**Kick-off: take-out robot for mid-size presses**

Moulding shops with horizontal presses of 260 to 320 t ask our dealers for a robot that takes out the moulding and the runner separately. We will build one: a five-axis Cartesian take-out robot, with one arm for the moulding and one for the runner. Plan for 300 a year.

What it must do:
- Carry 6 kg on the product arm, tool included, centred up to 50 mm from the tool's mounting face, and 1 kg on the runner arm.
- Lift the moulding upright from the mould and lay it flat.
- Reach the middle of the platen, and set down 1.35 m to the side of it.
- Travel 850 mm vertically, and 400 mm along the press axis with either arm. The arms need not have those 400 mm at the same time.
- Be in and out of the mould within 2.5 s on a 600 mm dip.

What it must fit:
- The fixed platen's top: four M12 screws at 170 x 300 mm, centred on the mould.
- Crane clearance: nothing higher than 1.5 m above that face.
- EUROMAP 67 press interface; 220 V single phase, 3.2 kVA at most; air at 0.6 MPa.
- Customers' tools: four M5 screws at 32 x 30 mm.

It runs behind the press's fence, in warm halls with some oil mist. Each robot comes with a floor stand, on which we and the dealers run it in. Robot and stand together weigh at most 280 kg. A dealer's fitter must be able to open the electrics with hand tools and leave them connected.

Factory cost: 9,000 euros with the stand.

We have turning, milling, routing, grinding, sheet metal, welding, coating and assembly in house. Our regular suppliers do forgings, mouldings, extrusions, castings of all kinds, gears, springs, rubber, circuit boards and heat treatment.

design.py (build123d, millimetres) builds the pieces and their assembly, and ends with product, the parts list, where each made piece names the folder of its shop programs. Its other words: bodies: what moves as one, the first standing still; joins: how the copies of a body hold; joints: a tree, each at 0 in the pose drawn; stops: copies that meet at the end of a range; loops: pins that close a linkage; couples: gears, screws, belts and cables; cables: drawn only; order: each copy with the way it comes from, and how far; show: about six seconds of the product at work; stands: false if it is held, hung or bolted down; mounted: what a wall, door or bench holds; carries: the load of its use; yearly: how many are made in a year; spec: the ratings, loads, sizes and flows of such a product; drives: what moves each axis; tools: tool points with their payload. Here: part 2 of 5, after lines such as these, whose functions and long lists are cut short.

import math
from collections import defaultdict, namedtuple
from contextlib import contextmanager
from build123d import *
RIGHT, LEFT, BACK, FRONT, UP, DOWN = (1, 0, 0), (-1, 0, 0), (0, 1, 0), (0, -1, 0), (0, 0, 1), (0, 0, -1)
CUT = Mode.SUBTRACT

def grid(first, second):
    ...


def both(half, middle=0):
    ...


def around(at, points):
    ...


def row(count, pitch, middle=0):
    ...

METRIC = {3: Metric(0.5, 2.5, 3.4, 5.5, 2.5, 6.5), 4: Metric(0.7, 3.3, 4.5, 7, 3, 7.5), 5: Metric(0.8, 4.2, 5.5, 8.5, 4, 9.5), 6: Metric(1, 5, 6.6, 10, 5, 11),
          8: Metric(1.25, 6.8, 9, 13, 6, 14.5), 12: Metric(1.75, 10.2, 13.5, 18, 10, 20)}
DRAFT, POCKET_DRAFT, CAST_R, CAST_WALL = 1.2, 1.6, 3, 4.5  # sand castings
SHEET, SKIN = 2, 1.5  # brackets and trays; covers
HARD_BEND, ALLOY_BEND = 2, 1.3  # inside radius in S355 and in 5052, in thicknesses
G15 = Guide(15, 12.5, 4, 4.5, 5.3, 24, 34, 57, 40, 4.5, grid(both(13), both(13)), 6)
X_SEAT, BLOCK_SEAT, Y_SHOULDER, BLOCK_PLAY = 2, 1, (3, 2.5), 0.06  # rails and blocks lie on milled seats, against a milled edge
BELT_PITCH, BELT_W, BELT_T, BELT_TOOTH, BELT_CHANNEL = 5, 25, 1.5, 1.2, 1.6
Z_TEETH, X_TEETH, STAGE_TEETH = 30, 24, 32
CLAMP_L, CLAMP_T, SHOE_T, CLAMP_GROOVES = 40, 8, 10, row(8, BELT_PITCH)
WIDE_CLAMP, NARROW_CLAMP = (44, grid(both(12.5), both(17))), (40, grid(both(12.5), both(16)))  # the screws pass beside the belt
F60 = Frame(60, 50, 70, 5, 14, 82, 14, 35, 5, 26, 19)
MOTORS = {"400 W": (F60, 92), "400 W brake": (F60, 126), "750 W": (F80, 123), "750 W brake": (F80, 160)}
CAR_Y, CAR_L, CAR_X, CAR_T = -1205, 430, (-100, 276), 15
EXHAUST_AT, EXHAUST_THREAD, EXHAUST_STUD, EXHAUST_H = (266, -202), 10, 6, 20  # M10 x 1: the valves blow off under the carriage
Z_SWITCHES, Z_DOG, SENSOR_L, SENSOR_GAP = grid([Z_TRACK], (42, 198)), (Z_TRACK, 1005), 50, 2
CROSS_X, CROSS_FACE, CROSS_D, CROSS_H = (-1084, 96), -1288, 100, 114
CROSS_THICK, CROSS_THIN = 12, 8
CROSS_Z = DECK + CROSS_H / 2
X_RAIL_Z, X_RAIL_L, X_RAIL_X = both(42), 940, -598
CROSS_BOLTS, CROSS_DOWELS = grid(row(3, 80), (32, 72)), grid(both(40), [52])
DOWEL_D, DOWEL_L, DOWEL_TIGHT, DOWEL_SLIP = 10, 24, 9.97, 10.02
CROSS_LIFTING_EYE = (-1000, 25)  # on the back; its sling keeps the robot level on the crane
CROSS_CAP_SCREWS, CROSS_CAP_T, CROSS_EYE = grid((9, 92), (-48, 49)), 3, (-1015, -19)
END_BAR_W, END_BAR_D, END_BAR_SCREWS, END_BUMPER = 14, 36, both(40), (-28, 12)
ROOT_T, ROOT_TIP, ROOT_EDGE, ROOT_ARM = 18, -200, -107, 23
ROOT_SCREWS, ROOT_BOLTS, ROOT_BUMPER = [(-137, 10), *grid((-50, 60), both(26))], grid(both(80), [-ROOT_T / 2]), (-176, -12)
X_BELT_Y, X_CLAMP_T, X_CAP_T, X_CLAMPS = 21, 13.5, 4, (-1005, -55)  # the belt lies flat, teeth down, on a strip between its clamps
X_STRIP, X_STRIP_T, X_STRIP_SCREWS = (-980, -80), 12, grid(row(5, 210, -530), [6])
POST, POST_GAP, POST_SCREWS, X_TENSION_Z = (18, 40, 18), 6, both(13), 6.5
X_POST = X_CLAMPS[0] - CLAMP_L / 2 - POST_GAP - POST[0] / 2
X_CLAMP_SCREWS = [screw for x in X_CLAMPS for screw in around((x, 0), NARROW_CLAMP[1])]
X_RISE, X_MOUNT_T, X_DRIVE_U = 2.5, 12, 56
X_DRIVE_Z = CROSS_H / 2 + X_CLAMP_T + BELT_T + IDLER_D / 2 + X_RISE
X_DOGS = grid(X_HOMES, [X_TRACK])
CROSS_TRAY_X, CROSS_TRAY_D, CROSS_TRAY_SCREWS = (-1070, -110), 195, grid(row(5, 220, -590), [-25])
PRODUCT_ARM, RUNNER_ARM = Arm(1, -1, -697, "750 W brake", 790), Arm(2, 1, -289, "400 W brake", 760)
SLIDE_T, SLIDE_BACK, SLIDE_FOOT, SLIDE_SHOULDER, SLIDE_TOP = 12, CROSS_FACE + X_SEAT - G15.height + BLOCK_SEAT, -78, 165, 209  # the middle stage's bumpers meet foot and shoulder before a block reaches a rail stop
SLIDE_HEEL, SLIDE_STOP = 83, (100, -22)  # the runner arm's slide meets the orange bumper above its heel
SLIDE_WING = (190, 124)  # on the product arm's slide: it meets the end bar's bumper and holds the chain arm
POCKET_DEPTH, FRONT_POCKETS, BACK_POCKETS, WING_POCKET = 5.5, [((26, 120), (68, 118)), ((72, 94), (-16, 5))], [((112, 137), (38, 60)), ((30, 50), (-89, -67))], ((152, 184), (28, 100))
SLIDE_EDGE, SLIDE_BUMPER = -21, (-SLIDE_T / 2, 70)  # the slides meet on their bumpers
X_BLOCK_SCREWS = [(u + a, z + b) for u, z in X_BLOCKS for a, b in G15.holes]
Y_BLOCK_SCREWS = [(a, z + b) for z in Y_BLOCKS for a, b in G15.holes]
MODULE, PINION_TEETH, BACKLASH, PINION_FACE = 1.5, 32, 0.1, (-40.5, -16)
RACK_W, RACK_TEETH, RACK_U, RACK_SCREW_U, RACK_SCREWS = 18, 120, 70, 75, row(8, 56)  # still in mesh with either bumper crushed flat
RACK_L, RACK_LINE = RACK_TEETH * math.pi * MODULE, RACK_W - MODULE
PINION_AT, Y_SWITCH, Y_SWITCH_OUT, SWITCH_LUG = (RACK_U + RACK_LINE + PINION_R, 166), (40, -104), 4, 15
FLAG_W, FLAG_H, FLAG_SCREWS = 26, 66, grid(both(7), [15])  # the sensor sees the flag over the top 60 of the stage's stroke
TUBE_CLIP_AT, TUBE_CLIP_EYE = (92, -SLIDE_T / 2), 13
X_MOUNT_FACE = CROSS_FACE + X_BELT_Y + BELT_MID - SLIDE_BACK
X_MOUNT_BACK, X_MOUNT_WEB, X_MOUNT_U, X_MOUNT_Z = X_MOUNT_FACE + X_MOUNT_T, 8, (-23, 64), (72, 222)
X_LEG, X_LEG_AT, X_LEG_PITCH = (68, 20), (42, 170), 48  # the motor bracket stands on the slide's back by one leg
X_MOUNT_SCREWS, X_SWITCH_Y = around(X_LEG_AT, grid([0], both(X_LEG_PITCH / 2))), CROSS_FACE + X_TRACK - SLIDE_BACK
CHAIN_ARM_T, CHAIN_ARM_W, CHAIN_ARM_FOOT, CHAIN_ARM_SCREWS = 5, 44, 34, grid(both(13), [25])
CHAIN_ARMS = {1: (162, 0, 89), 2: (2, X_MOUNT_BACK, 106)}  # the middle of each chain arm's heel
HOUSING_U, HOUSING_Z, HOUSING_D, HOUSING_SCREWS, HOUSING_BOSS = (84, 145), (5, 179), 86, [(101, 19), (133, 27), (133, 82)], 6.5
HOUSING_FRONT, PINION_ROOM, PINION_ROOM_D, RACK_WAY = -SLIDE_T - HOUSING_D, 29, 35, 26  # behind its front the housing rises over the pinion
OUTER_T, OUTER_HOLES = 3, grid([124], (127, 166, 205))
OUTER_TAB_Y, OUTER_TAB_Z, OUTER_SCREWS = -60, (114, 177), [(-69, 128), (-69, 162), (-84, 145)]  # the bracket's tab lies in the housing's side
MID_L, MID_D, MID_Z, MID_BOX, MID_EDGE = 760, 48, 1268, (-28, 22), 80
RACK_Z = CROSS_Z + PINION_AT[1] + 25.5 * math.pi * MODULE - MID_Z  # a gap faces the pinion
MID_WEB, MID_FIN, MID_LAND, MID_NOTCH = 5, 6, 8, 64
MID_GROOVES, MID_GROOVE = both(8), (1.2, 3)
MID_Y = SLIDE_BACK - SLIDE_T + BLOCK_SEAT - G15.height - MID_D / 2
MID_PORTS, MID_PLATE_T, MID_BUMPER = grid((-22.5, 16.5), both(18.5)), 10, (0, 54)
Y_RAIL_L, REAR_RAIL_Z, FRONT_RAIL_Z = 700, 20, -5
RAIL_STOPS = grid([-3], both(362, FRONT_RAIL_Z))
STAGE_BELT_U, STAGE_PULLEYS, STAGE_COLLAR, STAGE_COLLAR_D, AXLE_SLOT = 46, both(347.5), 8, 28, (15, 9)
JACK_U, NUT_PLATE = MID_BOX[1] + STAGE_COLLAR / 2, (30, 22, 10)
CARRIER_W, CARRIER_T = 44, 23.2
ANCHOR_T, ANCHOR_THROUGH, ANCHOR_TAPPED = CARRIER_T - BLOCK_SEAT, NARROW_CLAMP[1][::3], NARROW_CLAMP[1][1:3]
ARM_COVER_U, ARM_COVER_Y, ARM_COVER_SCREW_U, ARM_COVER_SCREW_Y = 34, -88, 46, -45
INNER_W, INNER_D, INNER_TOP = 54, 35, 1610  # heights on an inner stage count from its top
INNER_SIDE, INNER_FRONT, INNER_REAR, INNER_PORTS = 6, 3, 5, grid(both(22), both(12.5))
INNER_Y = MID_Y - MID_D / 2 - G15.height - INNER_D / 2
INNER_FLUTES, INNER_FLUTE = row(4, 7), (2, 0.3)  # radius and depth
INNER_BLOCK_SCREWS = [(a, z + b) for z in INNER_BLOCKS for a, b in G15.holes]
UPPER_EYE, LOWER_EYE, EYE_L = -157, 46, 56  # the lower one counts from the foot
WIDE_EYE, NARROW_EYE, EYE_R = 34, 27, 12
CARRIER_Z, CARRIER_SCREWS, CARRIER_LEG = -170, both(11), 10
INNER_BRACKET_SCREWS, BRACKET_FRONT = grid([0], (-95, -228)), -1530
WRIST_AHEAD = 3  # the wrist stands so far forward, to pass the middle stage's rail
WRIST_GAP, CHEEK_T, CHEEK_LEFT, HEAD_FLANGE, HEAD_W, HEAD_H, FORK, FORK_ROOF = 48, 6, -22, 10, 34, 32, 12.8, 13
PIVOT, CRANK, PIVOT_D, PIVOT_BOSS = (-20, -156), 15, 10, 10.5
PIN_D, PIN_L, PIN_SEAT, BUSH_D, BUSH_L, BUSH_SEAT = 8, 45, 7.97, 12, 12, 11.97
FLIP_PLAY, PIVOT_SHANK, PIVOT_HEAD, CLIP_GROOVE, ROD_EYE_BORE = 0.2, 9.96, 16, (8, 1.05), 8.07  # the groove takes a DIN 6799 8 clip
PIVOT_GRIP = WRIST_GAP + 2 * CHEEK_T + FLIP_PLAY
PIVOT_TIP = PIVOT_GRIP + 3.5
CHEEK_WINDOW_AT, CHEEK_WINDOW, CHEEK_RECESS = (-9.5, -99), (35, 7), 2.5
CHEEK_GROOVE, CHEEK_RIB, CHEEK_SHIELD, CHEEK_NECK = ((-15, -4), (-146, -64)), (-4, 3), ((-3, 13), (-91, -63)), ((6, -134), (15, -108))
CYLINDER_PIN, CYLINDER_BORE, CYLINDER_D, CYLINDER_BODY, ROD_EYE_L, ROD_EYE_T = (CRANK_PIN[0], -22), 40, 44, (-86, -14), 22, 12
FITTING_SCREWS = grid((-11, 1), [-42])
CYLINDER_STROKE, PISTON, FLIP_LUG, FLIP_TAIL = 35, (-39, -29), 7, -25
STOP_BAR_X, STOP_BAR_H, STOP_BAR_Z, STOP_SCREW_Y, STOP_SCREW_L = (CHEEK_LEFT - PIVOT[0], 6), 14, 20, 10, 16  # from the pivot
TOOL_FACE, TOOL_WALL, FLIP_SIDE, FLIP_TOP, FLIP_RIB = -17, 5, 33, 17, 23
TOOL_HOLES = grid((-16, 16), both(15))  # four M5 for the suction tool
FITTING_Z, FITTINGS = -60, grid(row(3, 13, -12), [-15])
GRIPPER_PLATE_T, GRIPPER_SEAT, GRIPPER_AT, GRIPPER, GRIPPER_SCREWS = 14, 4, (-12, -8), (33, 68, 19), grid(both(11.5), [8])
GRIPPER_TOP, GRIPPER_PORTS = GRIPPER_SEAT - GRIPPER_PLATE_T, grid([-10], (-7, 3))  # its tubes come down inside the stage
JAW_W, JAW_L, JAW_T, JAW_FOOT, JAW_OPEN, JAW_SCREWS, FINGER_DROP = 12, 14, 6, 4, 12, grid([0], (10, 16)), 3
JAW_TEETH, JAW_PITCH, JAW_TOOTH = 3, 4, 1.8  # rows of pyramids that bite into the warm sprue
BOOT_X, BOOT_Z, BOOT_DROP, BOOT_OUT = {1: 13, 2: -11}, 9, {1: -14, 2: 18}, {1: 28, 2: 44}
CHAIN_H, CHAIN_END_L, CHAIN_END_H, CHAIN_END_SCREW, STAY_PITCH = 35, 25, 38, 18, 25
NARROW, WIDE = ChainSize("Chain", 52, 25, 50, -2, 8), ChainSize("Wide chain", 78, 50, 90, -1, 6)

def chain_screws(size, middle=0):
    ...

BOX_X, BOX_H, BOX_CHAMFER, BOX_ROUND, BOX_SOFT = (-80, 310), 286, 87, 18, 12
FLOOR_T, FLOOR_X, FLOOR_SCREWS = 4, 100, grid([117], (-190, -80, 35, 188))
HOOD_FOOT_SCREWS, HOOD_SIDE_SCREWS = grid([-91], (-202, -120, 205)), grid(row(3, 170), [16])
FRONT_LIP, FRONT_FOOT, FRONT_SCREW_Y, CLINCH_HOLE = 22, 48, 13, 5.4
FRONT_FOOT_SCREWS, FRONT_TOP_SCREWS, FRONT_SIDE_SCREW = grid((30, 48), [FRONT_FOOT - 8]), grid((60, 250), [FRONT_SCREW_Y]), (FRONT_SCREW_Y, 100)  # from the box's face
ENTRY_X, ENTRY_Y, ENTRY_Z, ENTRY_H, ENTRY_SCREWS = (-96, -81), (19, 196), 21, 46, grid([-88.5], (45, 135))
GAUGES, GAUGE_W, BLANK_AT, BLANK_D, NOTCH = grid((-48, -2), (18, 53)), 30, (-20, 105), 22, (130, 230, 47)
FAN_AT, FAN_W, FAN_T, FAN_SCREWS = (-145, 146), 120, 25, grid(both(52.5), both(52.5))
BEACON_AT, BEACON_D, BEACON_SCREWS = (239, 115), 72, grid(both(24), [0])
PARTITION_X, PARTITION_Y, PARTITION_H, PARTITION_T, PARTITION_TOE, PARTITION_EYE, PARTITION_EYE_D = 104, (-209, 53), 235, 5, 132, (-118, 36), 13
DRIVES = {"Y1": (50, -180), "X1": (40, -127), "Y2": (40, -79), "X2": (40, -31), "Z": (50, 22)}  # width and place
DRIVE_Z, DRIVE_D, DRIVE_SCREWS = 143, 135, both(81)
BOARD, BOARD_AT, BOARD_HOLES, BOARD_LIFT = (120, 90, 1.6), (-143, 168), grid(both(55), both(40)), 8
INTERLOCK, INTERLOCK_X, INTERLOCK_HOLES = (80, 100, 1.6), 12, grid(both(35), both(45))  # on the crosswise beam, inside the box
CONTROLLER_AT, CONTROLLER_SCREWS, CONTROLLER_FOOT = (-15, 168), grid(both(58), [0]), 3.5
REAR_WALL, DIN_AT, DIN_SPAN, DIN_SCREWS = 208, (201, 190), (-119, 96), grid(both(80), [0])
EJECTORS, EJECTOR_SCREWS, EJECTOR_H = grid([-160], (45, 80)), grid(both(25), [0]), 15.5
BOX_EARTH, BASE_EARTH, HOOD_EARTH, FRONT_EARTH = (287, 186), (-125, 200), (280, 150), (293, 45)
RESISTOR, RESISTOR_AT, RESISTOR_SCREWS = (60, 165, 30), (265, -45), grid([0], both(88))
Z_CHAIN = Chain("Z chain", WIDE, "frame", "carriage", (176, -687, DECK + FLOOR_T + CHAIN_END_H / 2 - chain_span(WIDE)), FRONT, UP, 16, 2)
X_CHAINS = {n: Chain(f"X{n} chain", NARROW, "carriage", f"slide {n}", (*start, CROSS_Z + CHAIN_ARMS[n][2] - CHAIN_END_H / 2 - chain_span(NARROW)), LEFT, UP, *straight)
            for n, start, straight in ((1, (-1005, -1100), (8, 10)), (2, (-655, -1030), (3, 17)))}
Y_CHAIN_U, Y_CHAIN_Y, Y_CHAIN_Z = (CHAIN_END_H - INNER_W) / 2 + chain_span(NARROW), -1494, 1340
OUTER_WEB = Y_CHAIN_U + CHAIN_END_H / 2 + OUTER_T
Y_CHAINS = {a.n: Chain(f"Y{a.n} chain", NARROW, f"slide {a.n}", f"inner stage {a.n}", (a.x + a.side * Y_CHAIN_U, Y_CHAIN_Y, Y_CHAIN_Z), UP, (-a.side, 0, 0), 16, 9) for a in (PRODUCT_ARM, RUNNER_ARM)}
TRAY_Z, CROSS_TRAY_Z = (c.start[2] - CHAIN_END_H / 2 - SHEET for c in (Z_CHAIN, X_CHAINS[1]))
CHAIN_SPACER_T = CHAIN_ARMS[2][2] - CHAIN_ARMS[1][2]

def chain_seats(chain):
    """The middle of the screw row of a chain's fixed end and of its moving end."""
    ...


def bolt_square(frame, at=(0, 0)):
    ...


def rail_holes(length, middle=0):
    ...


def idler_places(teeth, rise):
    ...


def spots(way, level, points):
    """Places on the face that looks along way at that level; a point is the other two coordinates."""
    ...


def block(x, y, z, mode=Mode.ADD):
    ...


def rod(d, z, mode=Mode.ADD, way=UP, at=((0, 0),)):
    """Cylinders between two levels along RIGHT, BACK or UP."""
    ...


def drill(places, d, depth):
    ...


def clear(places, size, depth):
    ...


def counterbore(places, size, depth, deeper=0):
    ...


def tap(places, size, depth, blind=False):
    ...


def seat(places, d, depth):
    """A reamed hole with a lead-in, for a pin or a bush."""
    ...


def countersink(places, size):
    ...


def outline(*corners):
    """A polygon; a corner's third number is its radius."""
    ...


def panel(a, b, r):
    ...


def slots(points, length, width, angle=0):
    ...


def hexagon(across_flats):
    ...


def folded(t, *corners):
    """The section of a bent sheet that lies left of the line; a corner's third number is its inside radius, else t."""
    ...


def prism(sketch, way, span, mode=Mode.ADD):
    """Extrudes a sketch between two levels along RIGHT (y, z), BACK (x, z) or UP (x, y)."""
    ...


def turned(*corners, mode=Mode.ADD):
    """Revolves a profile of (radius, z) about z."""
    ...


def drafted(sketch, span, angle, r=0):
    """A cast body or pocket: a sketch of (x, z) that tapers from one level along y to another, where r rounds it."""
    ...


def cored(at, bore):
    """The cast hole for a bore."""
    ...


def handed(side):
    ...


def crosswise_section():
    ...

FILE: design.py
def make_crosswise_beam():
    with BuildPart() as p:
        prism(crosswise_section(), RIGHT, CROSS_X)
        tap(spots(FRONT, X_SEAT, grid(rail_holes(X_RAIL_L, X_RAIL_X), X_RAIL_Z)), G15.screw, 10, blind=True)
        tap(spots(FRONT, 0, grid([CROSS_X[0] + END_BAR_W / 2], END_BAR_SCREWS)), 5, 10.5, blind=True)
        tap(spots(FRONT, 0, ROOT_SCREWS) + spots(DOWN, -CROSS_H / 2, CROSS_BOLTS), 8, CROSS_THICK)
        seat(spots(DOWN, -CROSS_H / 2, CROSS_DOWELS), DOWEL_SLIP, CROSS_THICK)
        for size, deep, points in (5, 12, grid([X_POST], POST_SCREWS)), (4, 8, X_CLAMP_SCREWS + X_STRIP_SCREWS):
            tap(spots(UP, CROSS_H / 2, [(x, X_BELT_Y + y) for x, y in points if y > 0]), size, CROSS_THIN)
            tap(spots(UP, CROSS_H / 2, [(x, X_BELT_Y + y) for x, y in points if y < 0]), size, deep, blind=True)
        tap(spots(UP, CROSS_H / 2, X_DOGS), 5, 10, blind=True)
        tap(spots(BACK, CROSS_D, CROSS_TRAY_SCREWS), 5, CROSS_THIN)
        tap(spots(BACK, CROSS_D, [CROSS_LIFTING_EYE]), 8, CROSS_THIN)
        tap(spots(LEFT, CROSS_X[0], CROSS_CAP_SCREWS), 4, 9, blind=True)
        tap(spots(UP, CROSS_H / 2, around((INTERLOCK_X, CROSS_D / 2), INTERLOCK_HOLES)), 3, 6, blind=True)
        drill(spots(FRONT, 0, [CROSS_EYE]), 16, CROSS_THICK)
    return p.part


def make_beam_end_plate():
    with BuildPart() as p:
        prism(panel((0, CROSS_D), both(CROSS_H / 2), 2), RIGHT, (-CROSS_CAP_T, 0))
        clear(spots(RIGHT, 0, CROSS_CAP_SCREWS), 4, CROSS_CAP_T)
    return p.part


def make_end_bar():
    with BuildPart() as p:
        prism(outline((0, -CROSS_H / 2), (0, CROSS_H / 2), (-16, CROSS_H / 2, 1), (-16, 26, 6), (-END_BAR_D, 22, 3), (-END_BAR_D, 2, 3), (-16, -10, 6), (-16, -CROSS_H / 2, 1)), RIGHT, (0, END_BAR_W))
        clear(spots(BACK, 0, grid([END_BAR_W / 2], END_BAR_SCREWS)), 5, 16)
        tap(spots(RIGHT, END_BAR_W, [END_BUMPER]), 5, END_BAR_W)
    return p.part


def make_root_bracket():
    """Squares the crosswise beam on the carriage; its arm reaches out between the rails."""
    z = CROSS_H / 2
    with BuildPart() as p:
        prism(outline((CROSS_X[1], -z), (CROSS_X[1], z, 3), (ROOT_EDGE, z, 3), (ROOT_EDGE, ROOT_ARM, 20), (ROOT_TIP, ROOT_ARM, 5), (ROOT_TIP, -ROOT_ARM, 5), (ROOT_EDGE, -ROOT_ARM, 20), (ROOT_EDGE, -z)), BACK, (-ROOT_T, 0))
        counterbore(spots(FRONT, -ROOT_T, ROOT_SCREWS), 8, ROOT_T)
        tap(spots(FRONT, -ROOT_T, [ROOT_BUMPER]), 5, 10, blind=True)
        tap(spots(DOWN, -z, ROOT_BOLTS), 8, 16, blind=True)
    return p.part


def make_x_belt_post():
    with BuildPart() as p:
        prism(panel(both(POST[0] / 2), both(POST[1] / 2), 1), UP, (0, POST[2]))
        counterbore(spots(UP, POST[2], grid([0], POST_SCREWS)), 5, POST[2])
        clear(spots(LEFT, -POST[0] / 2, [(0, X_TENSION_Z)]), 6, POST[0])
    return p.part


def make_crosswise_tray():
    low = CROSS_TRAY_Z - CROSS_Z
    with BuildPart() as p:
        prism(folded(SHEET, (0, -13), (0, low), (CROSS_TRAY_D, low), (CROSS_TRAY_D, low + 45)), RIGHT, CROSS_TRAY_X)
        clear(spots(BACK, SHEET, CROSS_TRAY_SCREWS), 5, SHEET)
        for seat, _ in map(chain_seats, X_CHAINS.values()):
            clear(spots(DOWN, low, grid([seat.X], chain_screws(NARROW, seat.Y - CROSS_FACE - CROSS_D))), 4, SHEET)
    return p.part


def make_chain_spacer():
    with BuildPart() as p:
        prism(panel(both(10), both(NARROW.width / 2 + 1), 2), UP, (0, CHAIN_SPACER_T))
        clear(spots(DOWN, 0, grid([0], chain_screws(NARROW))), 4, CHAIN_SPACER_T)
    return p.part


# ---------------------------------------------------------------- control box

def make_box_floor():
    """Floor, rear mounting wall and a flange for the hood, from one sheet."""
    right, front, seat = BOX_X[1] - SKIN, SKIN + 1 - CAR_L / 2, chain_seats(Z_CHAIN)[1]
    with BuildPart() as p:
        prism(folded(FLOOR_T, (front, 0), (REAR_WALL, 0, ALLOY_BEND * FLOOR_T), (REAR_WALL, 225)), RIGHT, (FLOOR_X, right - 11))
        prism(folded(FLOOR_T, (FLOOR_X, 0), (right, 0, ALLOY_BEND * FLOOR_T), (right, 26)), BACK, (front, REAR_WALL - 14))
        prism(slots([(EXHAUST_AT[0], front)], 44, 22, 90), UP, (0, FLOOR_T), CUT)
        clear(spots(DOWN, 0, FLOOR_SCREWS), 5, FLOOR_T)
        clear(spots(DOWN, 0, grid(chain_screws(WIDE, seat.X), [seat.Y - CAR_Y])), 4, FLOOR_T)
        tap(spots(DOWN, 0, [BOX_EARTH, *around(RESISTOR_AT, RESISTOR_SCREWS)]) + spots(RIGHT, right, HOOD_SIDE_SCREWS) + spots(BACK, REAR_WALL, around(DIN_AT, DIN_SCREWS)), 4, FLOOR_T)
    return p.part


def drive_screws():
    return [(y, DRIVE_Z + z) for _, y in DRIVES.values() for z in DRIVE_SCREWS]


def make_partition():
    """Carries and cools the servo drives on one face; controller, board and ejectors on the other."""
    with BuildPart() as p:
        prism(folded(PARTITION_T, (PARTITION_X - PARTITION_T, PARTITION_H), (PARTITION_X - PARTITION_T, FLOOR_T, ALLOY_BEND * PARTITION_T), (PARTITION_TOE, FLOOR_T)), BACK, PARTITION_Y)
        drill(spots(RIGHT, PARTITION_X, [PARTITION_EYE]), PARTITION_EYE_D, PARTITION_T)  # for the exhaust tube
        clear(spots(DOWN, FLOOR_T, FLOOR_SCREWS[:3]), 5, PARTITION_T)
        tap(spots(RIGHT, PARTITION_X, drive_screws() + around(CONTROLLER_AT, CONTROLLER_SCREWS) + [s for at in EJECTORS for s in around(at, EJECTOR_SCREWS)]), 4, PARTITION_T)
        tap(spots(RIGHT, PARTITION_X, around(BOARD_AT, BOARD_HOLES)), 3, PARTITION_T)
    return p.part


def front_screws(y=0, sunk=0):
    """Where the hood is screwed to the lips of the box's front."""
    return spots(UP, BOX_H - sunk, around((0, y), FRONT_TOP_SCREWS)) + spots(LEFT, BOX_X[0] + sunk, around((y, 0), [FRONT_SIDE_SCREW]))


def make_hood():
    left, right = BOX_X
    beam = CROSS_FACE - CAR_Y
    near, far = both(BELT_W / 2 + 2, beam + X_BELT_Y)
    belt = [(y, CROSS_H + z, 2) for y, z in ((far, 2), (far, X_CLAMP_T + 4), (near, X_CLAMP_T + 4), (near, 2))]
    with BuildPart() as p:
        prism(folded(SKIN, (right, 0), (right, BOX_H, BOX_ROUND), (left + BOX_CHAMFER, BOX_H, BOX_SOFT), (left, BOX_H - BOX_CHAMFER, BOX_SOFT), (left, SKIN), (CAR_X[0] + 1, SKIN)), BACK, both(CAR_L / 2))
        prism(outline((beam - ROOT_T - 2, -1), (ENTRY_Y[1] + 1, -1), (ENTRY_Y[1] + 1, ENTRY_H - 4, 5), (beam + CROSS_D + 2, ENTRY_H - 4, 5), (beam + CROSS_D + 2, CROSS_H + 2, 2), *belt, (beam - ROOT_T - 2, CROSS_H + 2, 2)),
              RIGHT, (CAR_X[0], left + 5), CUT)  # way for the beam, its belt and the cables
        drill(spots(RIGHT, right, [FAN_AT]), FAN_W - 6, SKIN)
        clear(spots(RIGHT, right, around(FAN_AT, FAN_SCREWS) + HOOD_SIDE_SCREWS) + spots(UP, BOX_H, around(BEACON_AT, BEACON_SCREWS)) + front_screws(-CAR_L / 2), 4, SKIN)
        drill(spots(UP, BOX_H, [BEACON_AT]), 13, SKIN)
        clear(spots(UP, SKIN, HOOD_FOOT_SCREWS), 5, SKIN)
    return p.part


def box_face():
    left, right, top = BOX_X[0] + SKIN, BOX_X[1] - SKIN, BOX_H - SKIN
    cut = BOX_CHAMFER - SKIN * (1 - math.tan(math.radians(22.5)))
    return outline((left, 0), (right, 0), (right, top, BOX_ROUND), (left + cut, top, BOX_SOFT), (left, top - cut, BOX_SOFT))


def make_box_front():
    """Stays on the carriage with its pressure switches when the hood is lifted."""
    left, top, relief = BOX_X[0] + SKIN, BOX_H - SKIN, 4
    foot, head, side = (22, 94), (30, 280), (10, 182)
    wider = lambda span: (span[0] - SKIN, span[1] + SKIN)
    with BuildPart() as p:
        prism(box_face(), BACK, (0, SKIN))
        for x, z in (wider(foot), (0, relief)), (wider(head), (top - relief, top)), ((left, left + relief), wider(side)):
            block(x, (0, SKIN), z, CUT)
        prism(folded(SKIN, (0, relief), (0, 0), (FRONT_FOOT, 0)), RIGHT, foot)
        prism(folded(SKIN, (FRONT_LIP, top), (0, top), (0, top - relief)), RIGHT, head)
        prism(folded(SKIN, (left, FRONT_LIP), (left, 0), (left + relief, 0)), UP, side)
        clear(spots(DOWN, 0, FRONT_FOOT_SCREWS), 5, SKIN)
        drill(front_screws(sunk=SKIN), CLINCH_HOLE, SKIN)
        prism(panel(NOTCH[:2], (-5, NOTCH[2]), 1), BACK, (0, SKIN), CUT)
        for x, z in GAUGES:
            block(both(GAUGE_W / 2, x), (0, SKIN), both(GAUGE_W / 2, z), CUT)
        drill(spots(FRONT, 0, [BLANK_AT]), BLANK_D, SKIN)
    return p.part


def make_box_back():
    with BuildPart() as p:
        prism(box_face(), BACK, (0, SKIN))
        prism(slots(grid((-10, 58), row(9, 12, 140)), 58, 5), BACK, (0, SKIN), CUT)  # air outlet
    return p.part


def bare_board(size, holes):
    with BuildPart() as p:
        block(both(size[0] / 2), both(size[1] / 2), (0, size[2]))
        drill(spots(DOWN, 0, holes), 3.2, size[2])
    return p.part


def make_io_board():
    return bare_board(BOARD, BOARD_HOLES)


def make_interlock_board():
    return bare_board(INTERLOCK, INTERLOCK_HOLES)


# ---------------------------------------------------------------- slides

def anchor_screws(z=0, screws=NARROW_CLAMP[1], side=1):
    return [(STAGE_BELT_U + side * b, z + a) for a, b in screws]


def slide_outline(arm):
    (u, z), low = Y_SWITCH, HOUSING_Z[0] - 1
    out = max(HOUSING_U[1], PINION_AT[0] + MOTORS[arm.motor][0].flange / 2 + 3)
    lug = (u - SWITCH_LUG, SLIDE_FOOT, 6), (u - SWITCH_LUG, z - SWITCH_LUG, 8), (u + SWITCH_LUG, z - SWITCH_LUG, 8), (u + SWITCH_LUG, SLIDE_FOOT, 6)
    wing = [(SLIDE_WING[0], low, 3), (*SLIDE_WING, 6), (out, SLIDE_WING[1], 6)] if arm is PRODUCT_ARM else [(out, low, 6)]
    return outline((SLIDE_EDGE, SLIDE_FOOT, 4), *lug, (SLIDE_HEEL, SLIDE_FOOT, 4), (SLIDE_HEEL, SLIDE_STOP[1], 6), (*SLIDE_STOP, 2), (SLIDE_STOP[0], low, 6), *wing, (out, SLIDE_TOP, 8), (24, SLIDE_TOP, 8), (18, SLIDE_SHOULDER, 6), (SLIDE_EDGE, SLIDE_SHOULDER, 4))


def clamp_holes(pockets):
    """In these pockets screws hold the slide while it is milled"""
    return [(sum(u) / 2, sum(z) / 2) for u, z in pockets]


def slide_casting(arm, stock=0, side=1):
    """Parted in the middle of its thickness; stock lies on both faces."""
    middle, faces = -SLIDE_T / 2, (-SLIDE_T - stock, stock)
    with BuildPart() as p:
        for face, floor, pockets in zip(faces, (POCKET_DEPTH - SLIDE_T, -POCKET_DEPTH), (FRONT_POCKETS + [WING_POCKET] * (arm is PRODUCT_ARM), BACK_POCKETS)):
            add(drafted(slide_outline(arm), (middle, face), DRAFT))
            add(drafted(cored(PINION_AT, MOTORS[arm.motor][0].pilot), (face, middle), POCKET_DRAFT), mode=CUT)
            for pocket in pockets:
                add(drafted(panel(*pocket, 6), (face, floor), POCKET_DRAFT, CAST_R), mode=CUT)
        handed(side)
    return p.part


def chain_arm_screws(arm, lift=0):
    u, y, z = CHAIN_ARMS[arm.n]
    return spots(BACK, y + lift, around((u, z), CHAIN_ARM_SCREWS))


def slide_body(arm):
    frame, half = MOTORS[arm.motor][0], G15.width / 2
    with BuildPart() as p:
        add(slide_casting(arm))
        block((SLIDE_EDGE, half), (-SLIDE_T, BLOCK_SEAT - SLIDE_T), both(SLIDE_TOP), CUT)
        for heights in both(half + 0.5, X_RAIL_Z[0]), (X_RAIL_Z[1] - half - 1, X_RAIL_Z[1] + half):  # the slide hangs on the upper blocks by the edge of their seat
            prism(panel((SLIDE_EDGE - 10, 97), heights, 6), BACK, (-BLOCK_SEAT, 0), CUT)
        seat(spots(BACK, 0, [PINION_AT]), frame.pilot, SLIDE_T)
        counterbore(spots(FRONT, -SLIDE_T, bolt_square(frame, PINION_AT)), frame.screw, SLIDE_T)
        counterbore(spots(FRONT, -SLIDE_T, X_BLOCK_SCREWS), 4, SLIDE_T, BLOCK_SEAT)
        counterbore(spots(BACK, 0, Y_BLOCK_SCREWS), 4, SLIDE_T)
        countersink(spots(FRONT, -SLIDE_T, X_MOUNT_SCREWS), 8)
        clear(spots(BACK, 0, clamp_holes(FRONT_POCKETS + BACK_POCKETS)), 6, SLIDE_T)
        tap(spots(BACK, 0, anchor_screws(0, ANCHOR_THROUGH, arm.side)), 4, SLIDE_T)
        tap(spots(BACK, 0, HOUSING_SCREWS), 6, SLIDE_T)
        tap(spots(UP, SLIDE_TOP, [TUBE_CLIP_AT]), 4, 8, blind=True)
        tap(spots(LEFT, SLIDE_EDGE, [SLIDE_BUMPER]), 5, 10, blind=True)
        tap(spots(BACK, 0, [Y_SWITCH]), 12, SLIDE_T)  # M12 x 1
        if arm is PRODUCT_ARM:
            tap(chain_arm_screws(arm), 5, SLIDE_T)
        handed(arm.side)
    return p.part


def make_y1_slide():
    return slide_body(PRODUCT_ARM)


def make_y2_slide():
    return slide_body(RUNNER_ARM)


def x_drive_seat(side=1):
    """The crosswise pulley's axis, on the front of its bracket; z looks toward the motor."""
    return Plane((side * X_DRIVE_U, X_MOUNT_FACE, X_DRIVE_Z), x_dir=LEFT, z_dir=BACK).location


def motor_bracket_casting(stock=0, side=1):
    """A web with a thick pad for reducer and idlers, and a leg; stock lies on the back, the pad and the leg's end."""
    (inner, outer), (low, top), back, web = X_MOUNT_U, X_MOUNT_Z, X_MOUNT_BACK + stock, X_MOUNT_BACK - X_MOUNT_WEB
    half = [(33, -33), (55, -14), (55, 10), (33, 33)]
    with BuildPart() as p:
        add(drafted(outline((inner, low, 12), (outer, low), (outer, top, 12), (inner + 14, top, 5), (inner, top - 36, 20)), (back, web), DRAFT))
        add(drafted(slots([X_LEG_AT], *X_LEG, 90), (web, -stock), DRAFT))
        fillet(p.faces().filter_by(Plane.XZ).sort_by(Axis.Y)[1].inner_wires()[0].edges(), CAST_R)
        add(drafted(outline(*[(X_DRIVE_U + a, X_DRIVE_Z + b, 6) for a, b in half + [(-a, b) for a, b in half[::-1]]]), (back, X_MOUNT_FACE - stock), DRAFT))
        add(drafted(cored((X_DRIVE_U, X_DRIVE_Z), F60.pilot), (X_MOUNT_FACE - stock, back), POCKET_DRAFT), mode=CUT)
        handed(side)
    return p.part


def motor_bracket(arm):
    """Carries the crosswise drive over the belt."""
    at = lambda places: [x_drive_seat() * place for place in places]
    with BuildPart() as p:
        add(motor_bracket_casting())
        seat(at(spots(UP, X_MOUNT_T, [(0, 0)])), F60.pilot, X_MOUNT_T)
        counterbore(at(spots(DOWN, 0, bolt_square(F60))), F60.screw, X_MOUNT_T)
        tap(at(spots(DOWN, 0, idler_places(X_TEETH, X_RISE))), 8, X_MOUNT_T)
        tap(spots(FRONT, 0, X_MOUNT_SCREWS), 8, 21, blind=True)
        if arm is RUNNER_ARM:
            tap(chain_arm_screws(arm), 5, X_MOUNT_WEB)
        handed(arm.side)
    return p.part


def make_x1_motor_bracket():
    return motor_bracket(PRODUCT_ARM)


def make_x2_motor_bracket():
    return motor_bracket(RUNNER_ARM)


def chain_arm(arm):
    """Reaches over the beam, where it holds the home sensor, to the moving end of the crosswise chain."""
    (u, y, z), end = CHAIN_ARMS[arm.n], chain_seats(X_CHAINS[arm.n])[1]
    tip_u, tip_y = arm.side * (end.X - arm.x), end.Y - SLIDE_BACK
    (inner, outer), (near, far), heel = both(CHAIN_ARM_W / 2, u), both(NARROW.width / 2 + 6, tip_y), y + 20
    cranked = [(outer, X_SWITCH_Y, 20), (tip_u + 12, near - 10, 20), (tip_u + 12, far, 3), (tip_u - 12, far, 3), (tip_u - 12, near + 6, 10), (inner, X_SWITCH_Y + 16, 20)]
    with BuildPart() as p:
        prism(folded(CHAIN_ARM_T, (y, z + CHAIN_ARM_FOOT), (y, z, ALLOY_BEND * CHAIN_ARM_T), (heel, z)), RIGHT, (inner, outer))
        prism(outline((inner, heel), (outer, heel), *(cranked if tip_u > outer else [(outer, far, 3), (inner, far, 3)])), UP, (z, z + CHAIN_ARM_T))
        clear(chain_arm_screws(arm, CHAIN_ARM_T), 5, CHAIN_ARM_T)
        clear(spots(DOWN, z, grid([tip_u], chain_screws(NARROW, tip_y))), 4, CHAIN_ARM_T)
        tap(spots(DOWN, z, [(u, X_SWITCH_Y)]), 12, CHAIN_ARM_T)  # M12 x 1
        handed(arm.side)
    return p.part


def make_x1_chain_arm():
    return chain_arm(PRODUCT_ARM)


def make_x2_chain_arm():
    return chain_arm(RUNNER_ARM)


def housing_shell(stock=0):
    """The outside of a slide's housing, stepped down in front of the pinion; stock lies on its rim."""
    (inner, outer), (low, top), crown, tab = HOUSING_U, HOUSING_Z, PINION_AT[1] + PINION_ROOM + CAST_WALL, OUTER_TAB_Z[0] - 6
    side, far_u, far_z = OUTER_WEB - OUTER_T + 2, outer + 20, crown + 20
    with BuildPart() as p:
        add(drafted(outline((inner, low, 5), (outer, low, 6), (outer, crown, PINION_ROOM + CAST_WALL), (inner, crown, 5)), (stock - SLIDE_T, HOUSING_FRONT), DRAFT, 2))
        step = outline((inner - 20, top, 6), (side, top, 4), (side, tab, 6), (far_u, tab, 6), (far_u, far_z, 6), (inner - 20, far_z, 6))
        add(drafted(step, (HOUSING_FRONT, -SLIDE_T - PINION_ROOM_D - CAST_WALL), DRAFT, CAST_R), mode=CUT)
    return p.part

def housing_room(stock=0):
    """The hollow of the housing: open toward slide and rack, and drawn in round three screw bosses and the seat of the chain bracket."""
    (first, second, third), r = HOUSING_SCREWS, HOUSING_BOSS
    mouth, wall, low, top = HOUSING_U[0] - 20, HOUSING_U[1] - CAST_WALL, HOUSING_Z[0] + CAST_WALL, HOUSING_Z[1] - 3
    pad, crown, rim = OUTER_WEB - OUTER_T - 6, PINION_AT[1] + PINION_ROOM, stock - SLIDE_T
    corners = [(mouth, first[1] + r), (first[0] + r, first[1] + r), (first[0] + r, low), (second[0] - r, low), (second[0] - r, second[1] + r), (wall, second[1] + r),
               (wall, third[1] - r), (third[0] - r, third[1] - r), (third[0] - r, third[1] + r), (pad, third[1] + 3 * r), (pad, top), (mouth, top)]
    with BuildPart() as p:
        add(drafted(outline(*[(*c, 6) for c in corners]), (rim, HOUSING_FRONT + CAST_WALL), POCKET_DRAFT, CAST_R))
        add(drafted(outline((mouth + 8, OUTER_TAB_Z[0] - 8, 6), (wall, OUTER_TAB_Z[0] - 8, 6), (wall, crown, PINION_ROOM), (mouth + 8, crown, 6)), (rim, -SLIDE_T - PINION_ROOM_D), POCKET_DRAFT, CAST_R))
    return p.part


def housing_casting(stock=0, side=1):
    with BuildPart() as p:
        add(housing_shell(stock))
        add(housing_room(stock), mode=CUT)
        add(drafted(panel((0, RACK_U + RACK_W + 3), both(2 * SLIDE_TOP), 6), (stock - SLIDE_T, -SLIDE_T - RACK_WAY), POCKET_DRAFT, CAST_R), mode=CUT)
        handed(side)
    return p.part


def slide_housing(arm):
    """Shuts the pinion in and carries the outer chain bracket."""
    seat_u = OUTER_WEB - OUTER_T
    with BuildPart() as p:
        add(housing_casting())
        prism(panel((HOUSING_FRONT - 10, OUTER_TAB_Y + 2), (OUTER_TAB_Z[0] - 2, SLIDE_TOP), 6), RIGHT, (seat_u, HOUSING_U[1]), CUT)
        counterbore(spots(FRONT, HOUSING_FRONT, HOUSING_SCREWS), 6, HOUSING_D)
        tap(spots(RIGHT, seat_u, OUTER_SCREWS), 4, 12)
        handed(arm.side)
    return p.part


def make_y1_slide_housing():
    return slide_housing(PRODUCT_ARM)


def make_y2_slide_housing():
    return slide_housing(RUNNER_ARM)


def outer_bracket(arm):
    """Holds the upright chain's fixed end in front of the slide's housing."""
    low, top, edge, front = 77, 260, OUTER_WEB - 37, BRACKET_FRONT - SLIDE_BACK
    with BuildPart() as p:
        prism(folded(OUTER_T, (edge, front), (OUTER_WEB, front, HARD_BEND * OUTER_T), (OUTER_WEB, OUTER_TAB_Y)), UP, (low, top))
        for corner in [(edge, top), (edge, top - 56), (edge + 14, top)], [(edge, low), (edge + 8, low), (edge, low + 55)]:
            prism(outline(*corner), BACK, (front, front + OUTER_T), CUT)
        for z in (low - 10, OUTER_TAB_Z[0]), (OUTER_TAB_Z[1], top + 10):
            prism(panel((front + 70, 0), z, 6), RIGHT, (edge, OUTER_WEB), CUT)
        countersink(spots(RIGHT, OUTER_WEB, OUTER_SCREWS), 4)
        drill(spots(FRONT, front, OUTER_HOLES), 9, OUTER_T)
        clear(spots(RIGHT, OUTER_WEB, grid(chain_screws(NARROW, Y_CHAIN_Y - SLIDE_BACK), [Y_CHAIN_Z - CHAIN_END_SCREW - CROSS_Z])), 4, OUTER_T)
        handed(arm.side)
    return p.part


def make_y1_outer_bracket():
    return outer_bracket(PRODUCT_ARM)


def make_y2_outer_bracket():
    return outer_bracket(RUNNER_ARM)


def belt_channel():
    block(both(CLAMP_L / 2), both(BELT_W / 2 + 0.5), (0, BELT_CHANNEL), CUT)


def make_belt_anchor():
    """Ties the rear run of the doubling belt to the slide: two screws clamp it on the belt at the bench, two more go through into the slide."""
    with BuildPart() as p:
        prism(panel(both(CLAMP_L / 2), both(NARROW_CLAMP[0] / 2), 1), UP, (0, ANCHOR_T))
        belt_channel()
        clear(spots(DOWN, 0, ANCHOR_THROUGH), 4, ANCHOR_T)
        tap(spots(DOWN, 0, ANCHOR_TAPPED), 4, 10, blind=True)
    return p.part


def make_belt_carrier():
    """Ties the front run of the doubling belt to the side of the inner stage."""
    side, half = INNER_W / 2 - STAGE_BELT_U, CARRIER_W / 2
    top = CARRIER_T + INNER_D / 2 + 8
    with BuildPart() as p:
        prism(outline((-half, 0), (half, 0), (half, 10), (side + CARRIER_LEG, 10, 6), (side + CARRIER_LEG, top), (side, top), (side, 16, 6), (-half, 13)), RIGHT, both(CLAMP_L / 2))
        belt_channel()
        tap(spots(DOWN, 0, [s for s in NARROW_CLAMP[1] if s[1] < 0]), 4, 9.5, blind=True)
        tap(spots(DOWN, 0, [s for s in NARROW_CLAMP[1] if s[1] > 0]), 4, 10)
        clear(spots(FRONT, side, grid(CARRIER_SCREWS, [CARRIER_T + INNER_D / 2])), 5, CARRIER_LEG)
    return p.part


# ---------------------------------------------------------------- middle and inner stages

def middle_section():
    """A box for the two rails, and a fin between the belt's runs that carries the rack; each of the three has a shoulder."""
    (left, web), y, fin = MID_BOX, MID_D / 2, MID_FIN / 2
    half = [(web - MID_WEB, 13, 1), (11, 13, 1), (11, y - MID_LAND, 1), (-8, y - MID_LAND, 1), (-12, y - 4, 1), (-17, y - 4, 1), (-17, 13, 1), (left + 4, 13, 1)]
    with BuildSketch() as s:
        add(outline((left, -y, 2), (web, -y, 1), (web, -fin, 1), (MID_EDGE, -fin, 2), (MID_EDGE, y), (RACK_U - Y_SHOULDER[0], y), (RACK_U - Y_SHOULDER[0], fin, 1), (web, fin, 1), (web, y, 1), (left, y, 2)))
        with Locations((G15.rail_w / 2, y), (G15.rail_w / 2, -y - Y_SHOULDER[1]), (RACK_U - Y_SHOULDER[0], y)):
            Rectangle(*Y_SHOULDER, align=Align.MIN)
        with Locations(*grid([left], MID_GROOVES)):
            RectangleRounded(2 * MID_GROOVE[0], MID_GROOVE[1], 1, mode=CUT)
        add(outline(*half, *[(u, -v, r) for u, v, r in half[::-1]]), mode=CUT)
        with Locations(*MID_PORTS):
            Circle(METRIC[5].core / 2, mode=CUT)
    return s.sketch


def middle_stage(arm):
    web = MID_BOX[1]
    with BuildPart() as p:
        prism(middle_section(), UP, both(MID_L / 2))
        for way in (-1, 1):
            block((web, MID_EDGE), both(MID_D), (way * MID_L / 2, way * (MID_L / 2 - MID_NOTCH)), CUT)
        prism(slots(grid([0], STAGE_PULLEYS), *AXLE_SLOT, 90), RIGHT, (web - MID_WEB, web), CUT)
        tap(spots(FRONT, -MID_D / 2, grid([0], rail_holes(Y_RAIL_L, FRONT_RAIL_Z)) + RAIL_STOPS) + spots(BACK, MID_D / 2, grid([0], rail_holes(Y_RAIL_L, REAR_RAIL_Z))), 4, MID_LAND)
        tap(spots(BACK, MID_D / 2, around((RACK_SCREW_U, RACK_Z), grid([0], RACK_SCREWS))), 4, 9, blind=True)
        drill(spots(BACK, MID_FIN / 2, anchor_screws(CROSS_Z - MID_Z) + anchor_screws(INNER_TOP + CARRIER_Z - MID_Z)), 9, MID_FIN)  # reach the belt clamps
        tap(spots(UP, MID_L / 2, MID_PORTS) + spots(DOWN, -MID_L / 2, MID_PORTS), 5, 14)
        handed(arm.side)
    return p.part


def make_y1_middle_stage():
    return middle_stage(PRODUCT_ARM)


def make_y2_middle_stage():
    return middle_stage(RUNNER_ARM)


def stage_plate(side):
    """Closes the middle stage, holds the cover and carries a bumper that meets the slide."""
    y, front, lug = MID_D / 2, ARM_COVER_Y + SKIN, ARM_COVER_U + 2
    with BuildPart() as p:
        prism(outline((MID_BOX[0], -y, 2), (lug, -y, 6), (lug, front, 2), (MID_EDGE, front, 3), (MID_EDGE, y, 2), (12, y, 6), (12, MID_BUMPER[1] + 9, 6), (-12, MID_BUMPER[1] + 9, 6), (-12, y, 6), (MID_BOX[0], y, 2)), UP, (0, MID_PLATE_T))
        counterbore(spots(UP, MID_PLATE_T, MID_PORTS), 5, MID_PLATE_T)
        clear(spots(UP, MID_PLATE_T, [(JACK_U, 0)]), 4, MID_PLATE_T)
        tap(spots(UP, MID_PLATE_T, [MID_BUMPER]), 5, MID_PLATE_T)
        tap(spots(UP, MID_PLATE_T, around((Y_SWITCH[0], 0), FLAG_SCREWS)), 4, MID_PLATE_T)
        tap(spots(FRONT, front, [(ARM_COVER_SCREW_U, MID_PLATE_T / 2)]) + spots(RIGHT, MID_EDGE, [(ARM_COVER_SCREW_Y, MID_PLATE_T / 2)]), 4, 10, blind=True)
        handed(side)
    return p.part


def make_right_stage_plate():
    return stage_plate(1)


def make_left_stage_plate():
    return stage_plate(-1)


def make_arm_flag():
    """Stands up from under the lower stage plate; the arm-up sensor on the slide closes only while it sees it."""
    face = SLIDE_BACK - SLIDE_T - Y_SWITCH_OUT - SENSOR_GAP - MID_Y
    with BuildPart() as p:
        prism(folded(SHEET, (FLAG_SCREWS[0][1] - 7, -SHEET), (face, -SHEET), (face, FLAG_H)), RIGHT, both(FLAG_W / 2))
        clear(spots(UP, 0, FLAG_SCREWS), 4, SHEET)
    return p.part


def make_rack():
    """Module 1.5, along z, with its teeth toward +x and a tooth in the middle."""
    slope, half = math.tan(math.radians(20)), (math.pi * MODULE / 2 + BACKLASH) / 2
    root, tip = half - 1.25 * MODULE * slope, half + MODULE * slope
    with BuildPart() as p:
        block((0, RACK_W), (0, RACK_W), both(RACK_L / 2))
        with BuildSketch(Plane.XZ):
            with Locations(*grid([RACK_LINE], row(RACK_TEETH, math.pi * MODULE))):
                Polygon((-1.25 * MODULE, -root), (MODULE, -tip), (MODULE, tip), (-1.25 * MODULE, root), align=None)
        extrude(amount=-RACK_W, mode=CUT)
        counterbore(spots(BACK, RACK_W, grid([RACK_SCREW_U - RACK_U], RACK_SCREWS)), 4, RACK_W)
    return p.part


def arm_cover_screws():
    ends = both((MID_L + MID_PLATE_T) / 2)
    return spots(FRONT, ARM_COVER_Y, grid([ARM_COVER_SCREW_U], ends)), spots(RIGHT, MID_EDGE + SKIN, grid([ARM_COVER_SCREW_Y], ends))


def make_arm_cover():
    with BuildPart() as p:
        prism(folded(SKIN, (ARM_COVER_U, ARM_COVER_Y), (MID_EDGE + SKIN, ARM_COVER_Y), (MID_EDGE + SKIN, MID_D / 2 - 2)), UP, both(MID_L / 2 + MID_PLATE_T + 1))
        for places in arm_cover_screws():
            clear(places, 4, SKIN)
    return p.part


def inner_section():
    x, front, rear = INNER_W / 2 - INNER_SIDE, INNER_FRONT - INNER_D / 2, INNER_D / 2 - INNER_REAR
    half = [(17.5, front, 0.5), (17.5, -9, 1), (x, -6, 1), (x, 6, 1), (17.5, 9, 1), (17.5, rear, 0.5)]
    with BuildSketch() as s:
        RectangleRounded(INNER_W, INNER_D, 2)
        with Locations(*grid(both((G15.width + BLOCK_PLAY + Y_SHOULDER[0]) / 2), [INNER_D / 2])):  # the blocks sit between two ribs
            Rectangle(*Y_SHOULDER, align=(Align.CENTER, Align.MIN))
        add(outline(*half, *[(-u, v, r) for u, v, r in half[::-1]]), mode=CUT)
        with Locations(*grid(INNER_FLUTES, [INNER_FLUTE[1] - INNER_FLUTE[0] - INNER_D / 2])):
            Circle(INNER_FLUTE[0], mode=CUT)
        with Locations(*INNER_PORTS):
            Circle(METRIC[5].core / 2, mode=CUT)
    return s.sketch


def eye_outline(width, z, grow=0):
    return panel(both(width / 2 + grow), both(EYE_L / 2 + grow, z), EYE_R + grow)


def inner_eyes(arm):
    """The openings by which the tubes enter and leave."""
    return eye_outline(WIDE_EYE, UPPER_EYE), eye_outline(NARROW_EYE, LOWER_EYE - arm.inner_l)


def inner_stage(arm):
    front = -INNER_D / 2
    with BuildPart() as p:
        prism(inner_section(), UP, (-arm.inner_l, 0))
        for eye in inner_eyes(arm):
            prism(eye, BACK, (front, front + INNER_FRONT), CUT)
        clear(spots(BACK, INNER_D / 2, INNER_BLOCK_SCREWS), 4, INNER_REAR)
        drill(spots(FRONT, front, [s for s in INNER_BLOCK_SCREWS if abs(s[1] - UPPER_EYE) > EYE_L / 2]), METRIC[4].seat, INNER_FRONT)
        tap(spots(RIGHT, INNER_W / 2, around((0, CARRIER_Z), grid([0], CARRIER_SCREWS))) + spots(LEFT, -INNER_W / 2, INNER_BRACKET_SCREWS), 5, INNER_SIDE)
        tap(spots(UP, 0, INNER_PORTS) + spots(DOWN, -arm.inner_l, INNER_PORTS), 5, 14)
        tap(spots(FRONT, front, [(arm.side * BOOT_X[arm.n], BOOT_Z - arm.inner_l)]), 3, INNER_FRONT)
        handed(arm.side)
    return p.part


def make_y1_inner_stage():
    return inner_stage(PRODUCT_ARM)


def make_y2_inner_stage():
    return inner_stage(RUNNER_ARM)


def make_inner_cap():
    with BuildPart() as p:
        prism(panel(both(INNER_W / 2), both(INNER_D / 2), 2), UP, (0, SHEET))
        clear(spots(DOWN, 0, INNER_PORTS), 5, SHEET)
    return p.part


def inner_bracket(arm):
    """Holds the upright chain's moving end in front of the inner stage."""
    web, front, y = -INNER_W / 2 - SHEET, BRACKET_FRONT - INNER_Y, Y_CHAIN_Y - INNER_Y
    low, top, edge, seat = -244, -79, web + 37, chain_seats(Y_CHAINS[arm.n])[1].Z - INNER_TOP
    with BuildPart() as p:
        prism(folded(SHEET, (web, 9), (web, front, HARD_BEND * SHEET), (edge, front)), UP, (low, top))
        for corner in [(edge, top), (edge - 12, top), (edge, top - 42)], [(edge, low), (edge, low + 49), (edge - 12, low)]:
            prism(outline(*corner), BACK, (front, front + SHEET), CUT)
        clear(spots(LEFT, web, INNER_BRACKET_SCREWS), 5, SHEET)
        clear(spots(LEFT, web, grid(chain_screws(NARROW, y), [seat])), 4, SHEET)
        prism(slots([(y, seat - 36 * k) for k in range(4)], 28, 4.5), RIGHT, (web, web + SHEET), CUT)  # for cable ties
        handed(arm.side)
    return p.part


def make_y1_inner_bracket():
    return inner_bracket(PRODUCT_ARM)


def make_y2_inner_bracket():
    return inner_bracket(RUNNER_ARM)


# ---------------------------------------------------------------- wrist and gripper

def cheek_outline():
    (x, z), r, (left, right) = PIVOT, PIVOT_BOSS, CHEEK_RIB
    boss = (CHEEK_LEFT, z + r, 1), (x - r, z + r - 3, 8), (x - r, z - r, r - 0.5), (x + r - 1, z - r, r - 2)
    toe = (x + r - 1, z + 2, 2), (left, z + 2, 2), (left, z - r + 1, 2), (right, z - r + 1, 2)
    return outline((CHEEK_LEFT, 0), *boss, *toe, *[(*c, 20) for c in CHEEK_NECK], (HEAD_W / 2, CHEEK_GROOVE[1][1], 20), (HEAD_W / 2, 0))


def wrist_casting(stock=0):
    """A flange with a fork for the cylinder, two ribbed cheeks and a bar for the stop screws; stock lies on the flange and beside the pivot."""
    gap, face, (x, z) = WRIST_GAP / 2, WRIST_GAP / 2 + CHEEK_T, PIVOT
    half = [(HEAD_W / 2 + 3, 0), (HEAD_W / 2 + 3, -HEAD_FLANGE), (HEAD_W / 2 - 1, -HEAD_FLANGE, 1), (HEAD_W / 2 - 1, -HEAD_H, 1)]
    with BuildPart() as p:
        prism(panel(both(INNER_W / 2), both(face), 2), UP, (-HEAD_FLANGE, stock))
        prism(outline(*half, *[(-c[0], *c[1:]) for c in half[::-1]]), BACK, both(gap))
        prism(panel(both(FORK / 2), (-HEAD_H - 2, -FORK_ROOF), 1), RIGHT, both(HEAD_W / 2), CUT)
        prism(Pos(x, z) * panel(STOP_BAR_X, both(STOP_BAR_H / 2, STOP_BAR_Z), 1), BACK, both(gap))
        for way in (-1, 1):
            prism(cheek_outline(), BACK, (way * gap, way * face))
            if stock:
                prism(cheek_outline() & panel(both(INNER_W), (2 * z, z + PIVOT_BOSS), 1), BACK, (way * gap, way * (gap - stock)))
            for recess in CHEEK_GROOVE, ((CHEEK_RIB[1], INNER_W), (z + 6, CHEEK_SHIELD[1][0] - 3)):
                add(drafted(panel(*recess, 4), (way * face, way * (face - CHEEK_RECESS)), POCKET_DRAFT, 1), mode=CUT)
            prism(slots([CHEEK_WINDOW_AT], *CHEEK_WINDOW, 90), BACK, (way * gap, way * face), CUT)
        add(drafted(panel(*CHEEK_SHIELD, 7), (-face, -face - CHEEK_RECESS), POCKET_DRAFT, 2))
    return p.part


def make_wrist_body():
    face = WRIST_GAP / 2 + CHEEK_T
    with BuildPart() as p:
        add(wrist_casting())
        clear(spots(UP, 0, around((0, WRIST_AHEAD), INNER_PORTS)), 5, HEAD_FLANGE)
        seat(spots(FRONT, -face, [CYLINDER_PIN]), PIN_SEAT, 2 * face)
        seat(spots(FRONT, -face, [PIVOT]), PIVOT_D, 2 * face)
        tap(spots(FRONT, -face, FITTING_SCREWS), 4, CHEEK_T)
        tap(spots(LEFT, CHEEK_LEFT, grid(both(STOP_SCREW_Y), [PIVOT[1] + STOP_BAR_Z])), 6, STOP_BAR_X[1] - STOP_BAR_X[0])
    return p.part


def flip_section():
    """A thin angle, with a rib on it for the pivot at the origin and for the crank pin."""
    floor, wall = TOOL_FACE + TOOL_WALL, FLIP_SIDE - TOOL_WALL
    rib = (CRANK + 8, floor), (CRANK + 8, FLIP_RIB, 7.5), (FLIP_LUG, FLIP_RIB, 0.5), (FLIP_LUG, 9.5, 2), (-9.5, 9.5, 9), (-9.5, floor)
    return outline((FLIP_TAIL, TOOL_FACE, 0.5), (FLIP_SIDE, TOOL_FACE, 1), (FLIP_SIDE, FLIP_TOP, 1), (wall, FLIP_TOP, 1), (wall, floor), *rib, (FLIP_TAIL, floor))


def make_flip_plate():
    """Runs between the cheeks; its rib is slit to a fork for the rod eye."""
    lug = WRIST_GAP / 2 - FLIP_PLAY
    with BuildPart() as p:
        prism(flip_section(), BACK, both(lug))
        block((FLIP_TAIL, FLIP_SIDE - TOOL_WALL), both(FORK / 2), (TOOL_FACE + TOOL_WALL, FLIP_RIB), CUT)
        seat(spots(FRONT, -lug, [(0, 0)]) + spots(BACK, lug, [(0, 0)]), BUSH_SEAT, lug)
        seat(spots(FRONT, -lug, [(CRANK, CRANK)]), PIN_SEAT, 2 * lug)
        tap(spots(DOWN, TOOL_FACE, TOOL_HOLES), 5, 12, blind=True)
    return p.part


def make_pivot_pin():
    r, head, neck, groove = PIVOT_SHANK / 2, PIVOT_HEAD / 2, CLIP_GROOVE[0] / 2, (PIVOT_GRIP, PIVOT_GRIP + CLIP_GROOVE[1])
    with BuildPart() as p:
        turned((0, -3), (head - 0.5, -3), (head, -2.5), (head, 0), (r, 0), (r, groove[0]), (neck, groove[0]), (neck, groove[1]), (r, groove[1]), (r, PIVOT_TIP - 0.5), (r - 0.5, PIVOT_TIP), (0, PIVOT_TIP))
    return p.part


def make_rod_eye():
    with BuildPart() as p:
        prism(outline((-7, -7, 6.5), (7, -7, 6.5), (7, ROD_EYE_L), (-7, ROD_EYE_L)), BACK, both(ROD_EYE_T / 2))
        seat(spots(FRONT, -ROD_EYE_T / 2, [(0, 0)]), ROD_EYE_BORE, ROD_EYE_T)
        tap(spots(UP, ROD_EYE_L, [(0, 0)]), 8, 11, blind=True)
    return p.part


def make_fitting_bracket():
    with BuildPart() as p:
        prism(folded(SHEET, (-24, FITTING_Z), (0, FITTING_Z), (0, FITTING_Z + 25)), RIGHT, (-33, 9))
        clear(spots(BACK, 0, FITTING_SCREWS), 4, SHEET)
        clear(spots(DOWN, FITTING_Z, FITTINGS), 6, SHEET)
    return p.part


def make_gripper_plate():
    with BuildPart() as p:
        prism(panel(both(INNER_W / 2 + 1), both(INNER_D / 2 + 1), 2), UP, (-GRIPPER_PLATE_T, 0))
        block((-INNER_W, GRIPPER_AT[0] + GRIPPER[0] / 2 + 0.5), both(INNER_D), (-GRIPPER_PLATE_T, GRIPPER_TOP), CUT)
        counterbore(spots(DOWN, -GRIPPER_PLATE_T, INNER_PORTS), 5, GRIPPER_PLATE_T, GRIPPER_SEAT)
        tap(spots(UP, 0, around(GRIPPER_AT, GRIPPER_SCREWS)), 4, GRIPPER_PLATE_T)
        drill(spots(UP, 0, GRIPPER_PORTS), 7.5, GRIPPER_PLATE_T)
    return p.part


def jaw_grooves():
    """The vee grooves that leave the teeth: their places across the jaw, and down it."""
    return row(JAW_TEETH + 1, JAW_PITCH), row(JAW_TEETH + 1, JAW_PITCH, JAW_TEETH * JAW_PITCH / 2 - JAW_L)


def make_jaw():
    across, down = jaw_grooves()
    with BuildPart() as p:
        prism(outline((JAW_TOOTH, 0), (JAW_TOOTH, down[-1]), (0, down[-1]), (0, -JAW_L), (JAW_T, -JAW_L), (JAW_T, -JAW_FOOT), (20, -JAW_FOOT), (20, 0)), RIGHT, both(JAW_W / 2))
        for x in across:
            prism(outline((x - JAW_TOOTH, 0), (x + JAW_TOOTH, 0), (x, JAW_TOOTH)), UP, (-JAW_L, down[-1]), CUT)
        for z in down:
            prism(outline((0, z - JAW_TOOTH), (JAW_TOOTH, z), (0, z + JAW_TOOTH)), RIGHT, both(JAW_W / 2), CUT)
        clear(spots(UP, 0, JAW_SCREWS), 3, JAW_FOOT)
    return p.part


# ---------------------------------------------------------------- bought parts

def make_screw(size, length):
    m = METRIC[size]
    with BuildPart() as p:
        turned((0, -length), (size / 2, -length), (size / 2, 0), (m.head / 2, 0), (m.head / 2, size), (0, size))
        prism(hexagon(m.key), UP, (0.45 * size, size), CUT)
    return p.part


def make_button_screw(size, length):
    with BuildPart() as p:
        turned((0, -length), (size / 2, -length), (size / 2, 0), (0.9 * size, 0), (0.9 * size, 0.15 * size), (0.45 * size, 0.55 * size), (0, 0.55 * size))
        prism(hexagon({4: 2.5, 5: 3, 6: 4, 8: 5}[size]), UP, (0.1 * size, size), CUT)
    return p.part


def make_countersunk_screw(size, length):
    with BuildPart() as p:
        turned((0, -length), (size / 2, -length), (size / 2, -0.62 * size), (1.12 * size, 0), (0, 0))
        prism(hexagon({4: 2.5, 5: 3, 8: 5}[size]), UP, (-0.44 * size, 0), CUT)
    return p.part


def make_set_screw(size, length):
    with BuildPart() as p:
        turned((0, -length), (size / 3, -length), (size / 2, size / 6 - length), (size / 2, 0), (0, 0))
        prism(hexagon(size / 2), UP, (-size, 0), CUT)
    return p.part


def make_nut(size, across_flats, height):
    with BuildPart() as p:
        prism(hexagon(across_flats), UP, (0, height))
        rod(size, (0, height), CUT)
    return p.part


def make_ring(bore, d, height):
    """Washers, bushes, dowels without a bore, and bearing rings without their balls and seals"""
    with BuildPart() as p:
        turned((bore / 2, 0), (d / 2, 0), (d / 2, height), (bore / 2, height))
    return p.part
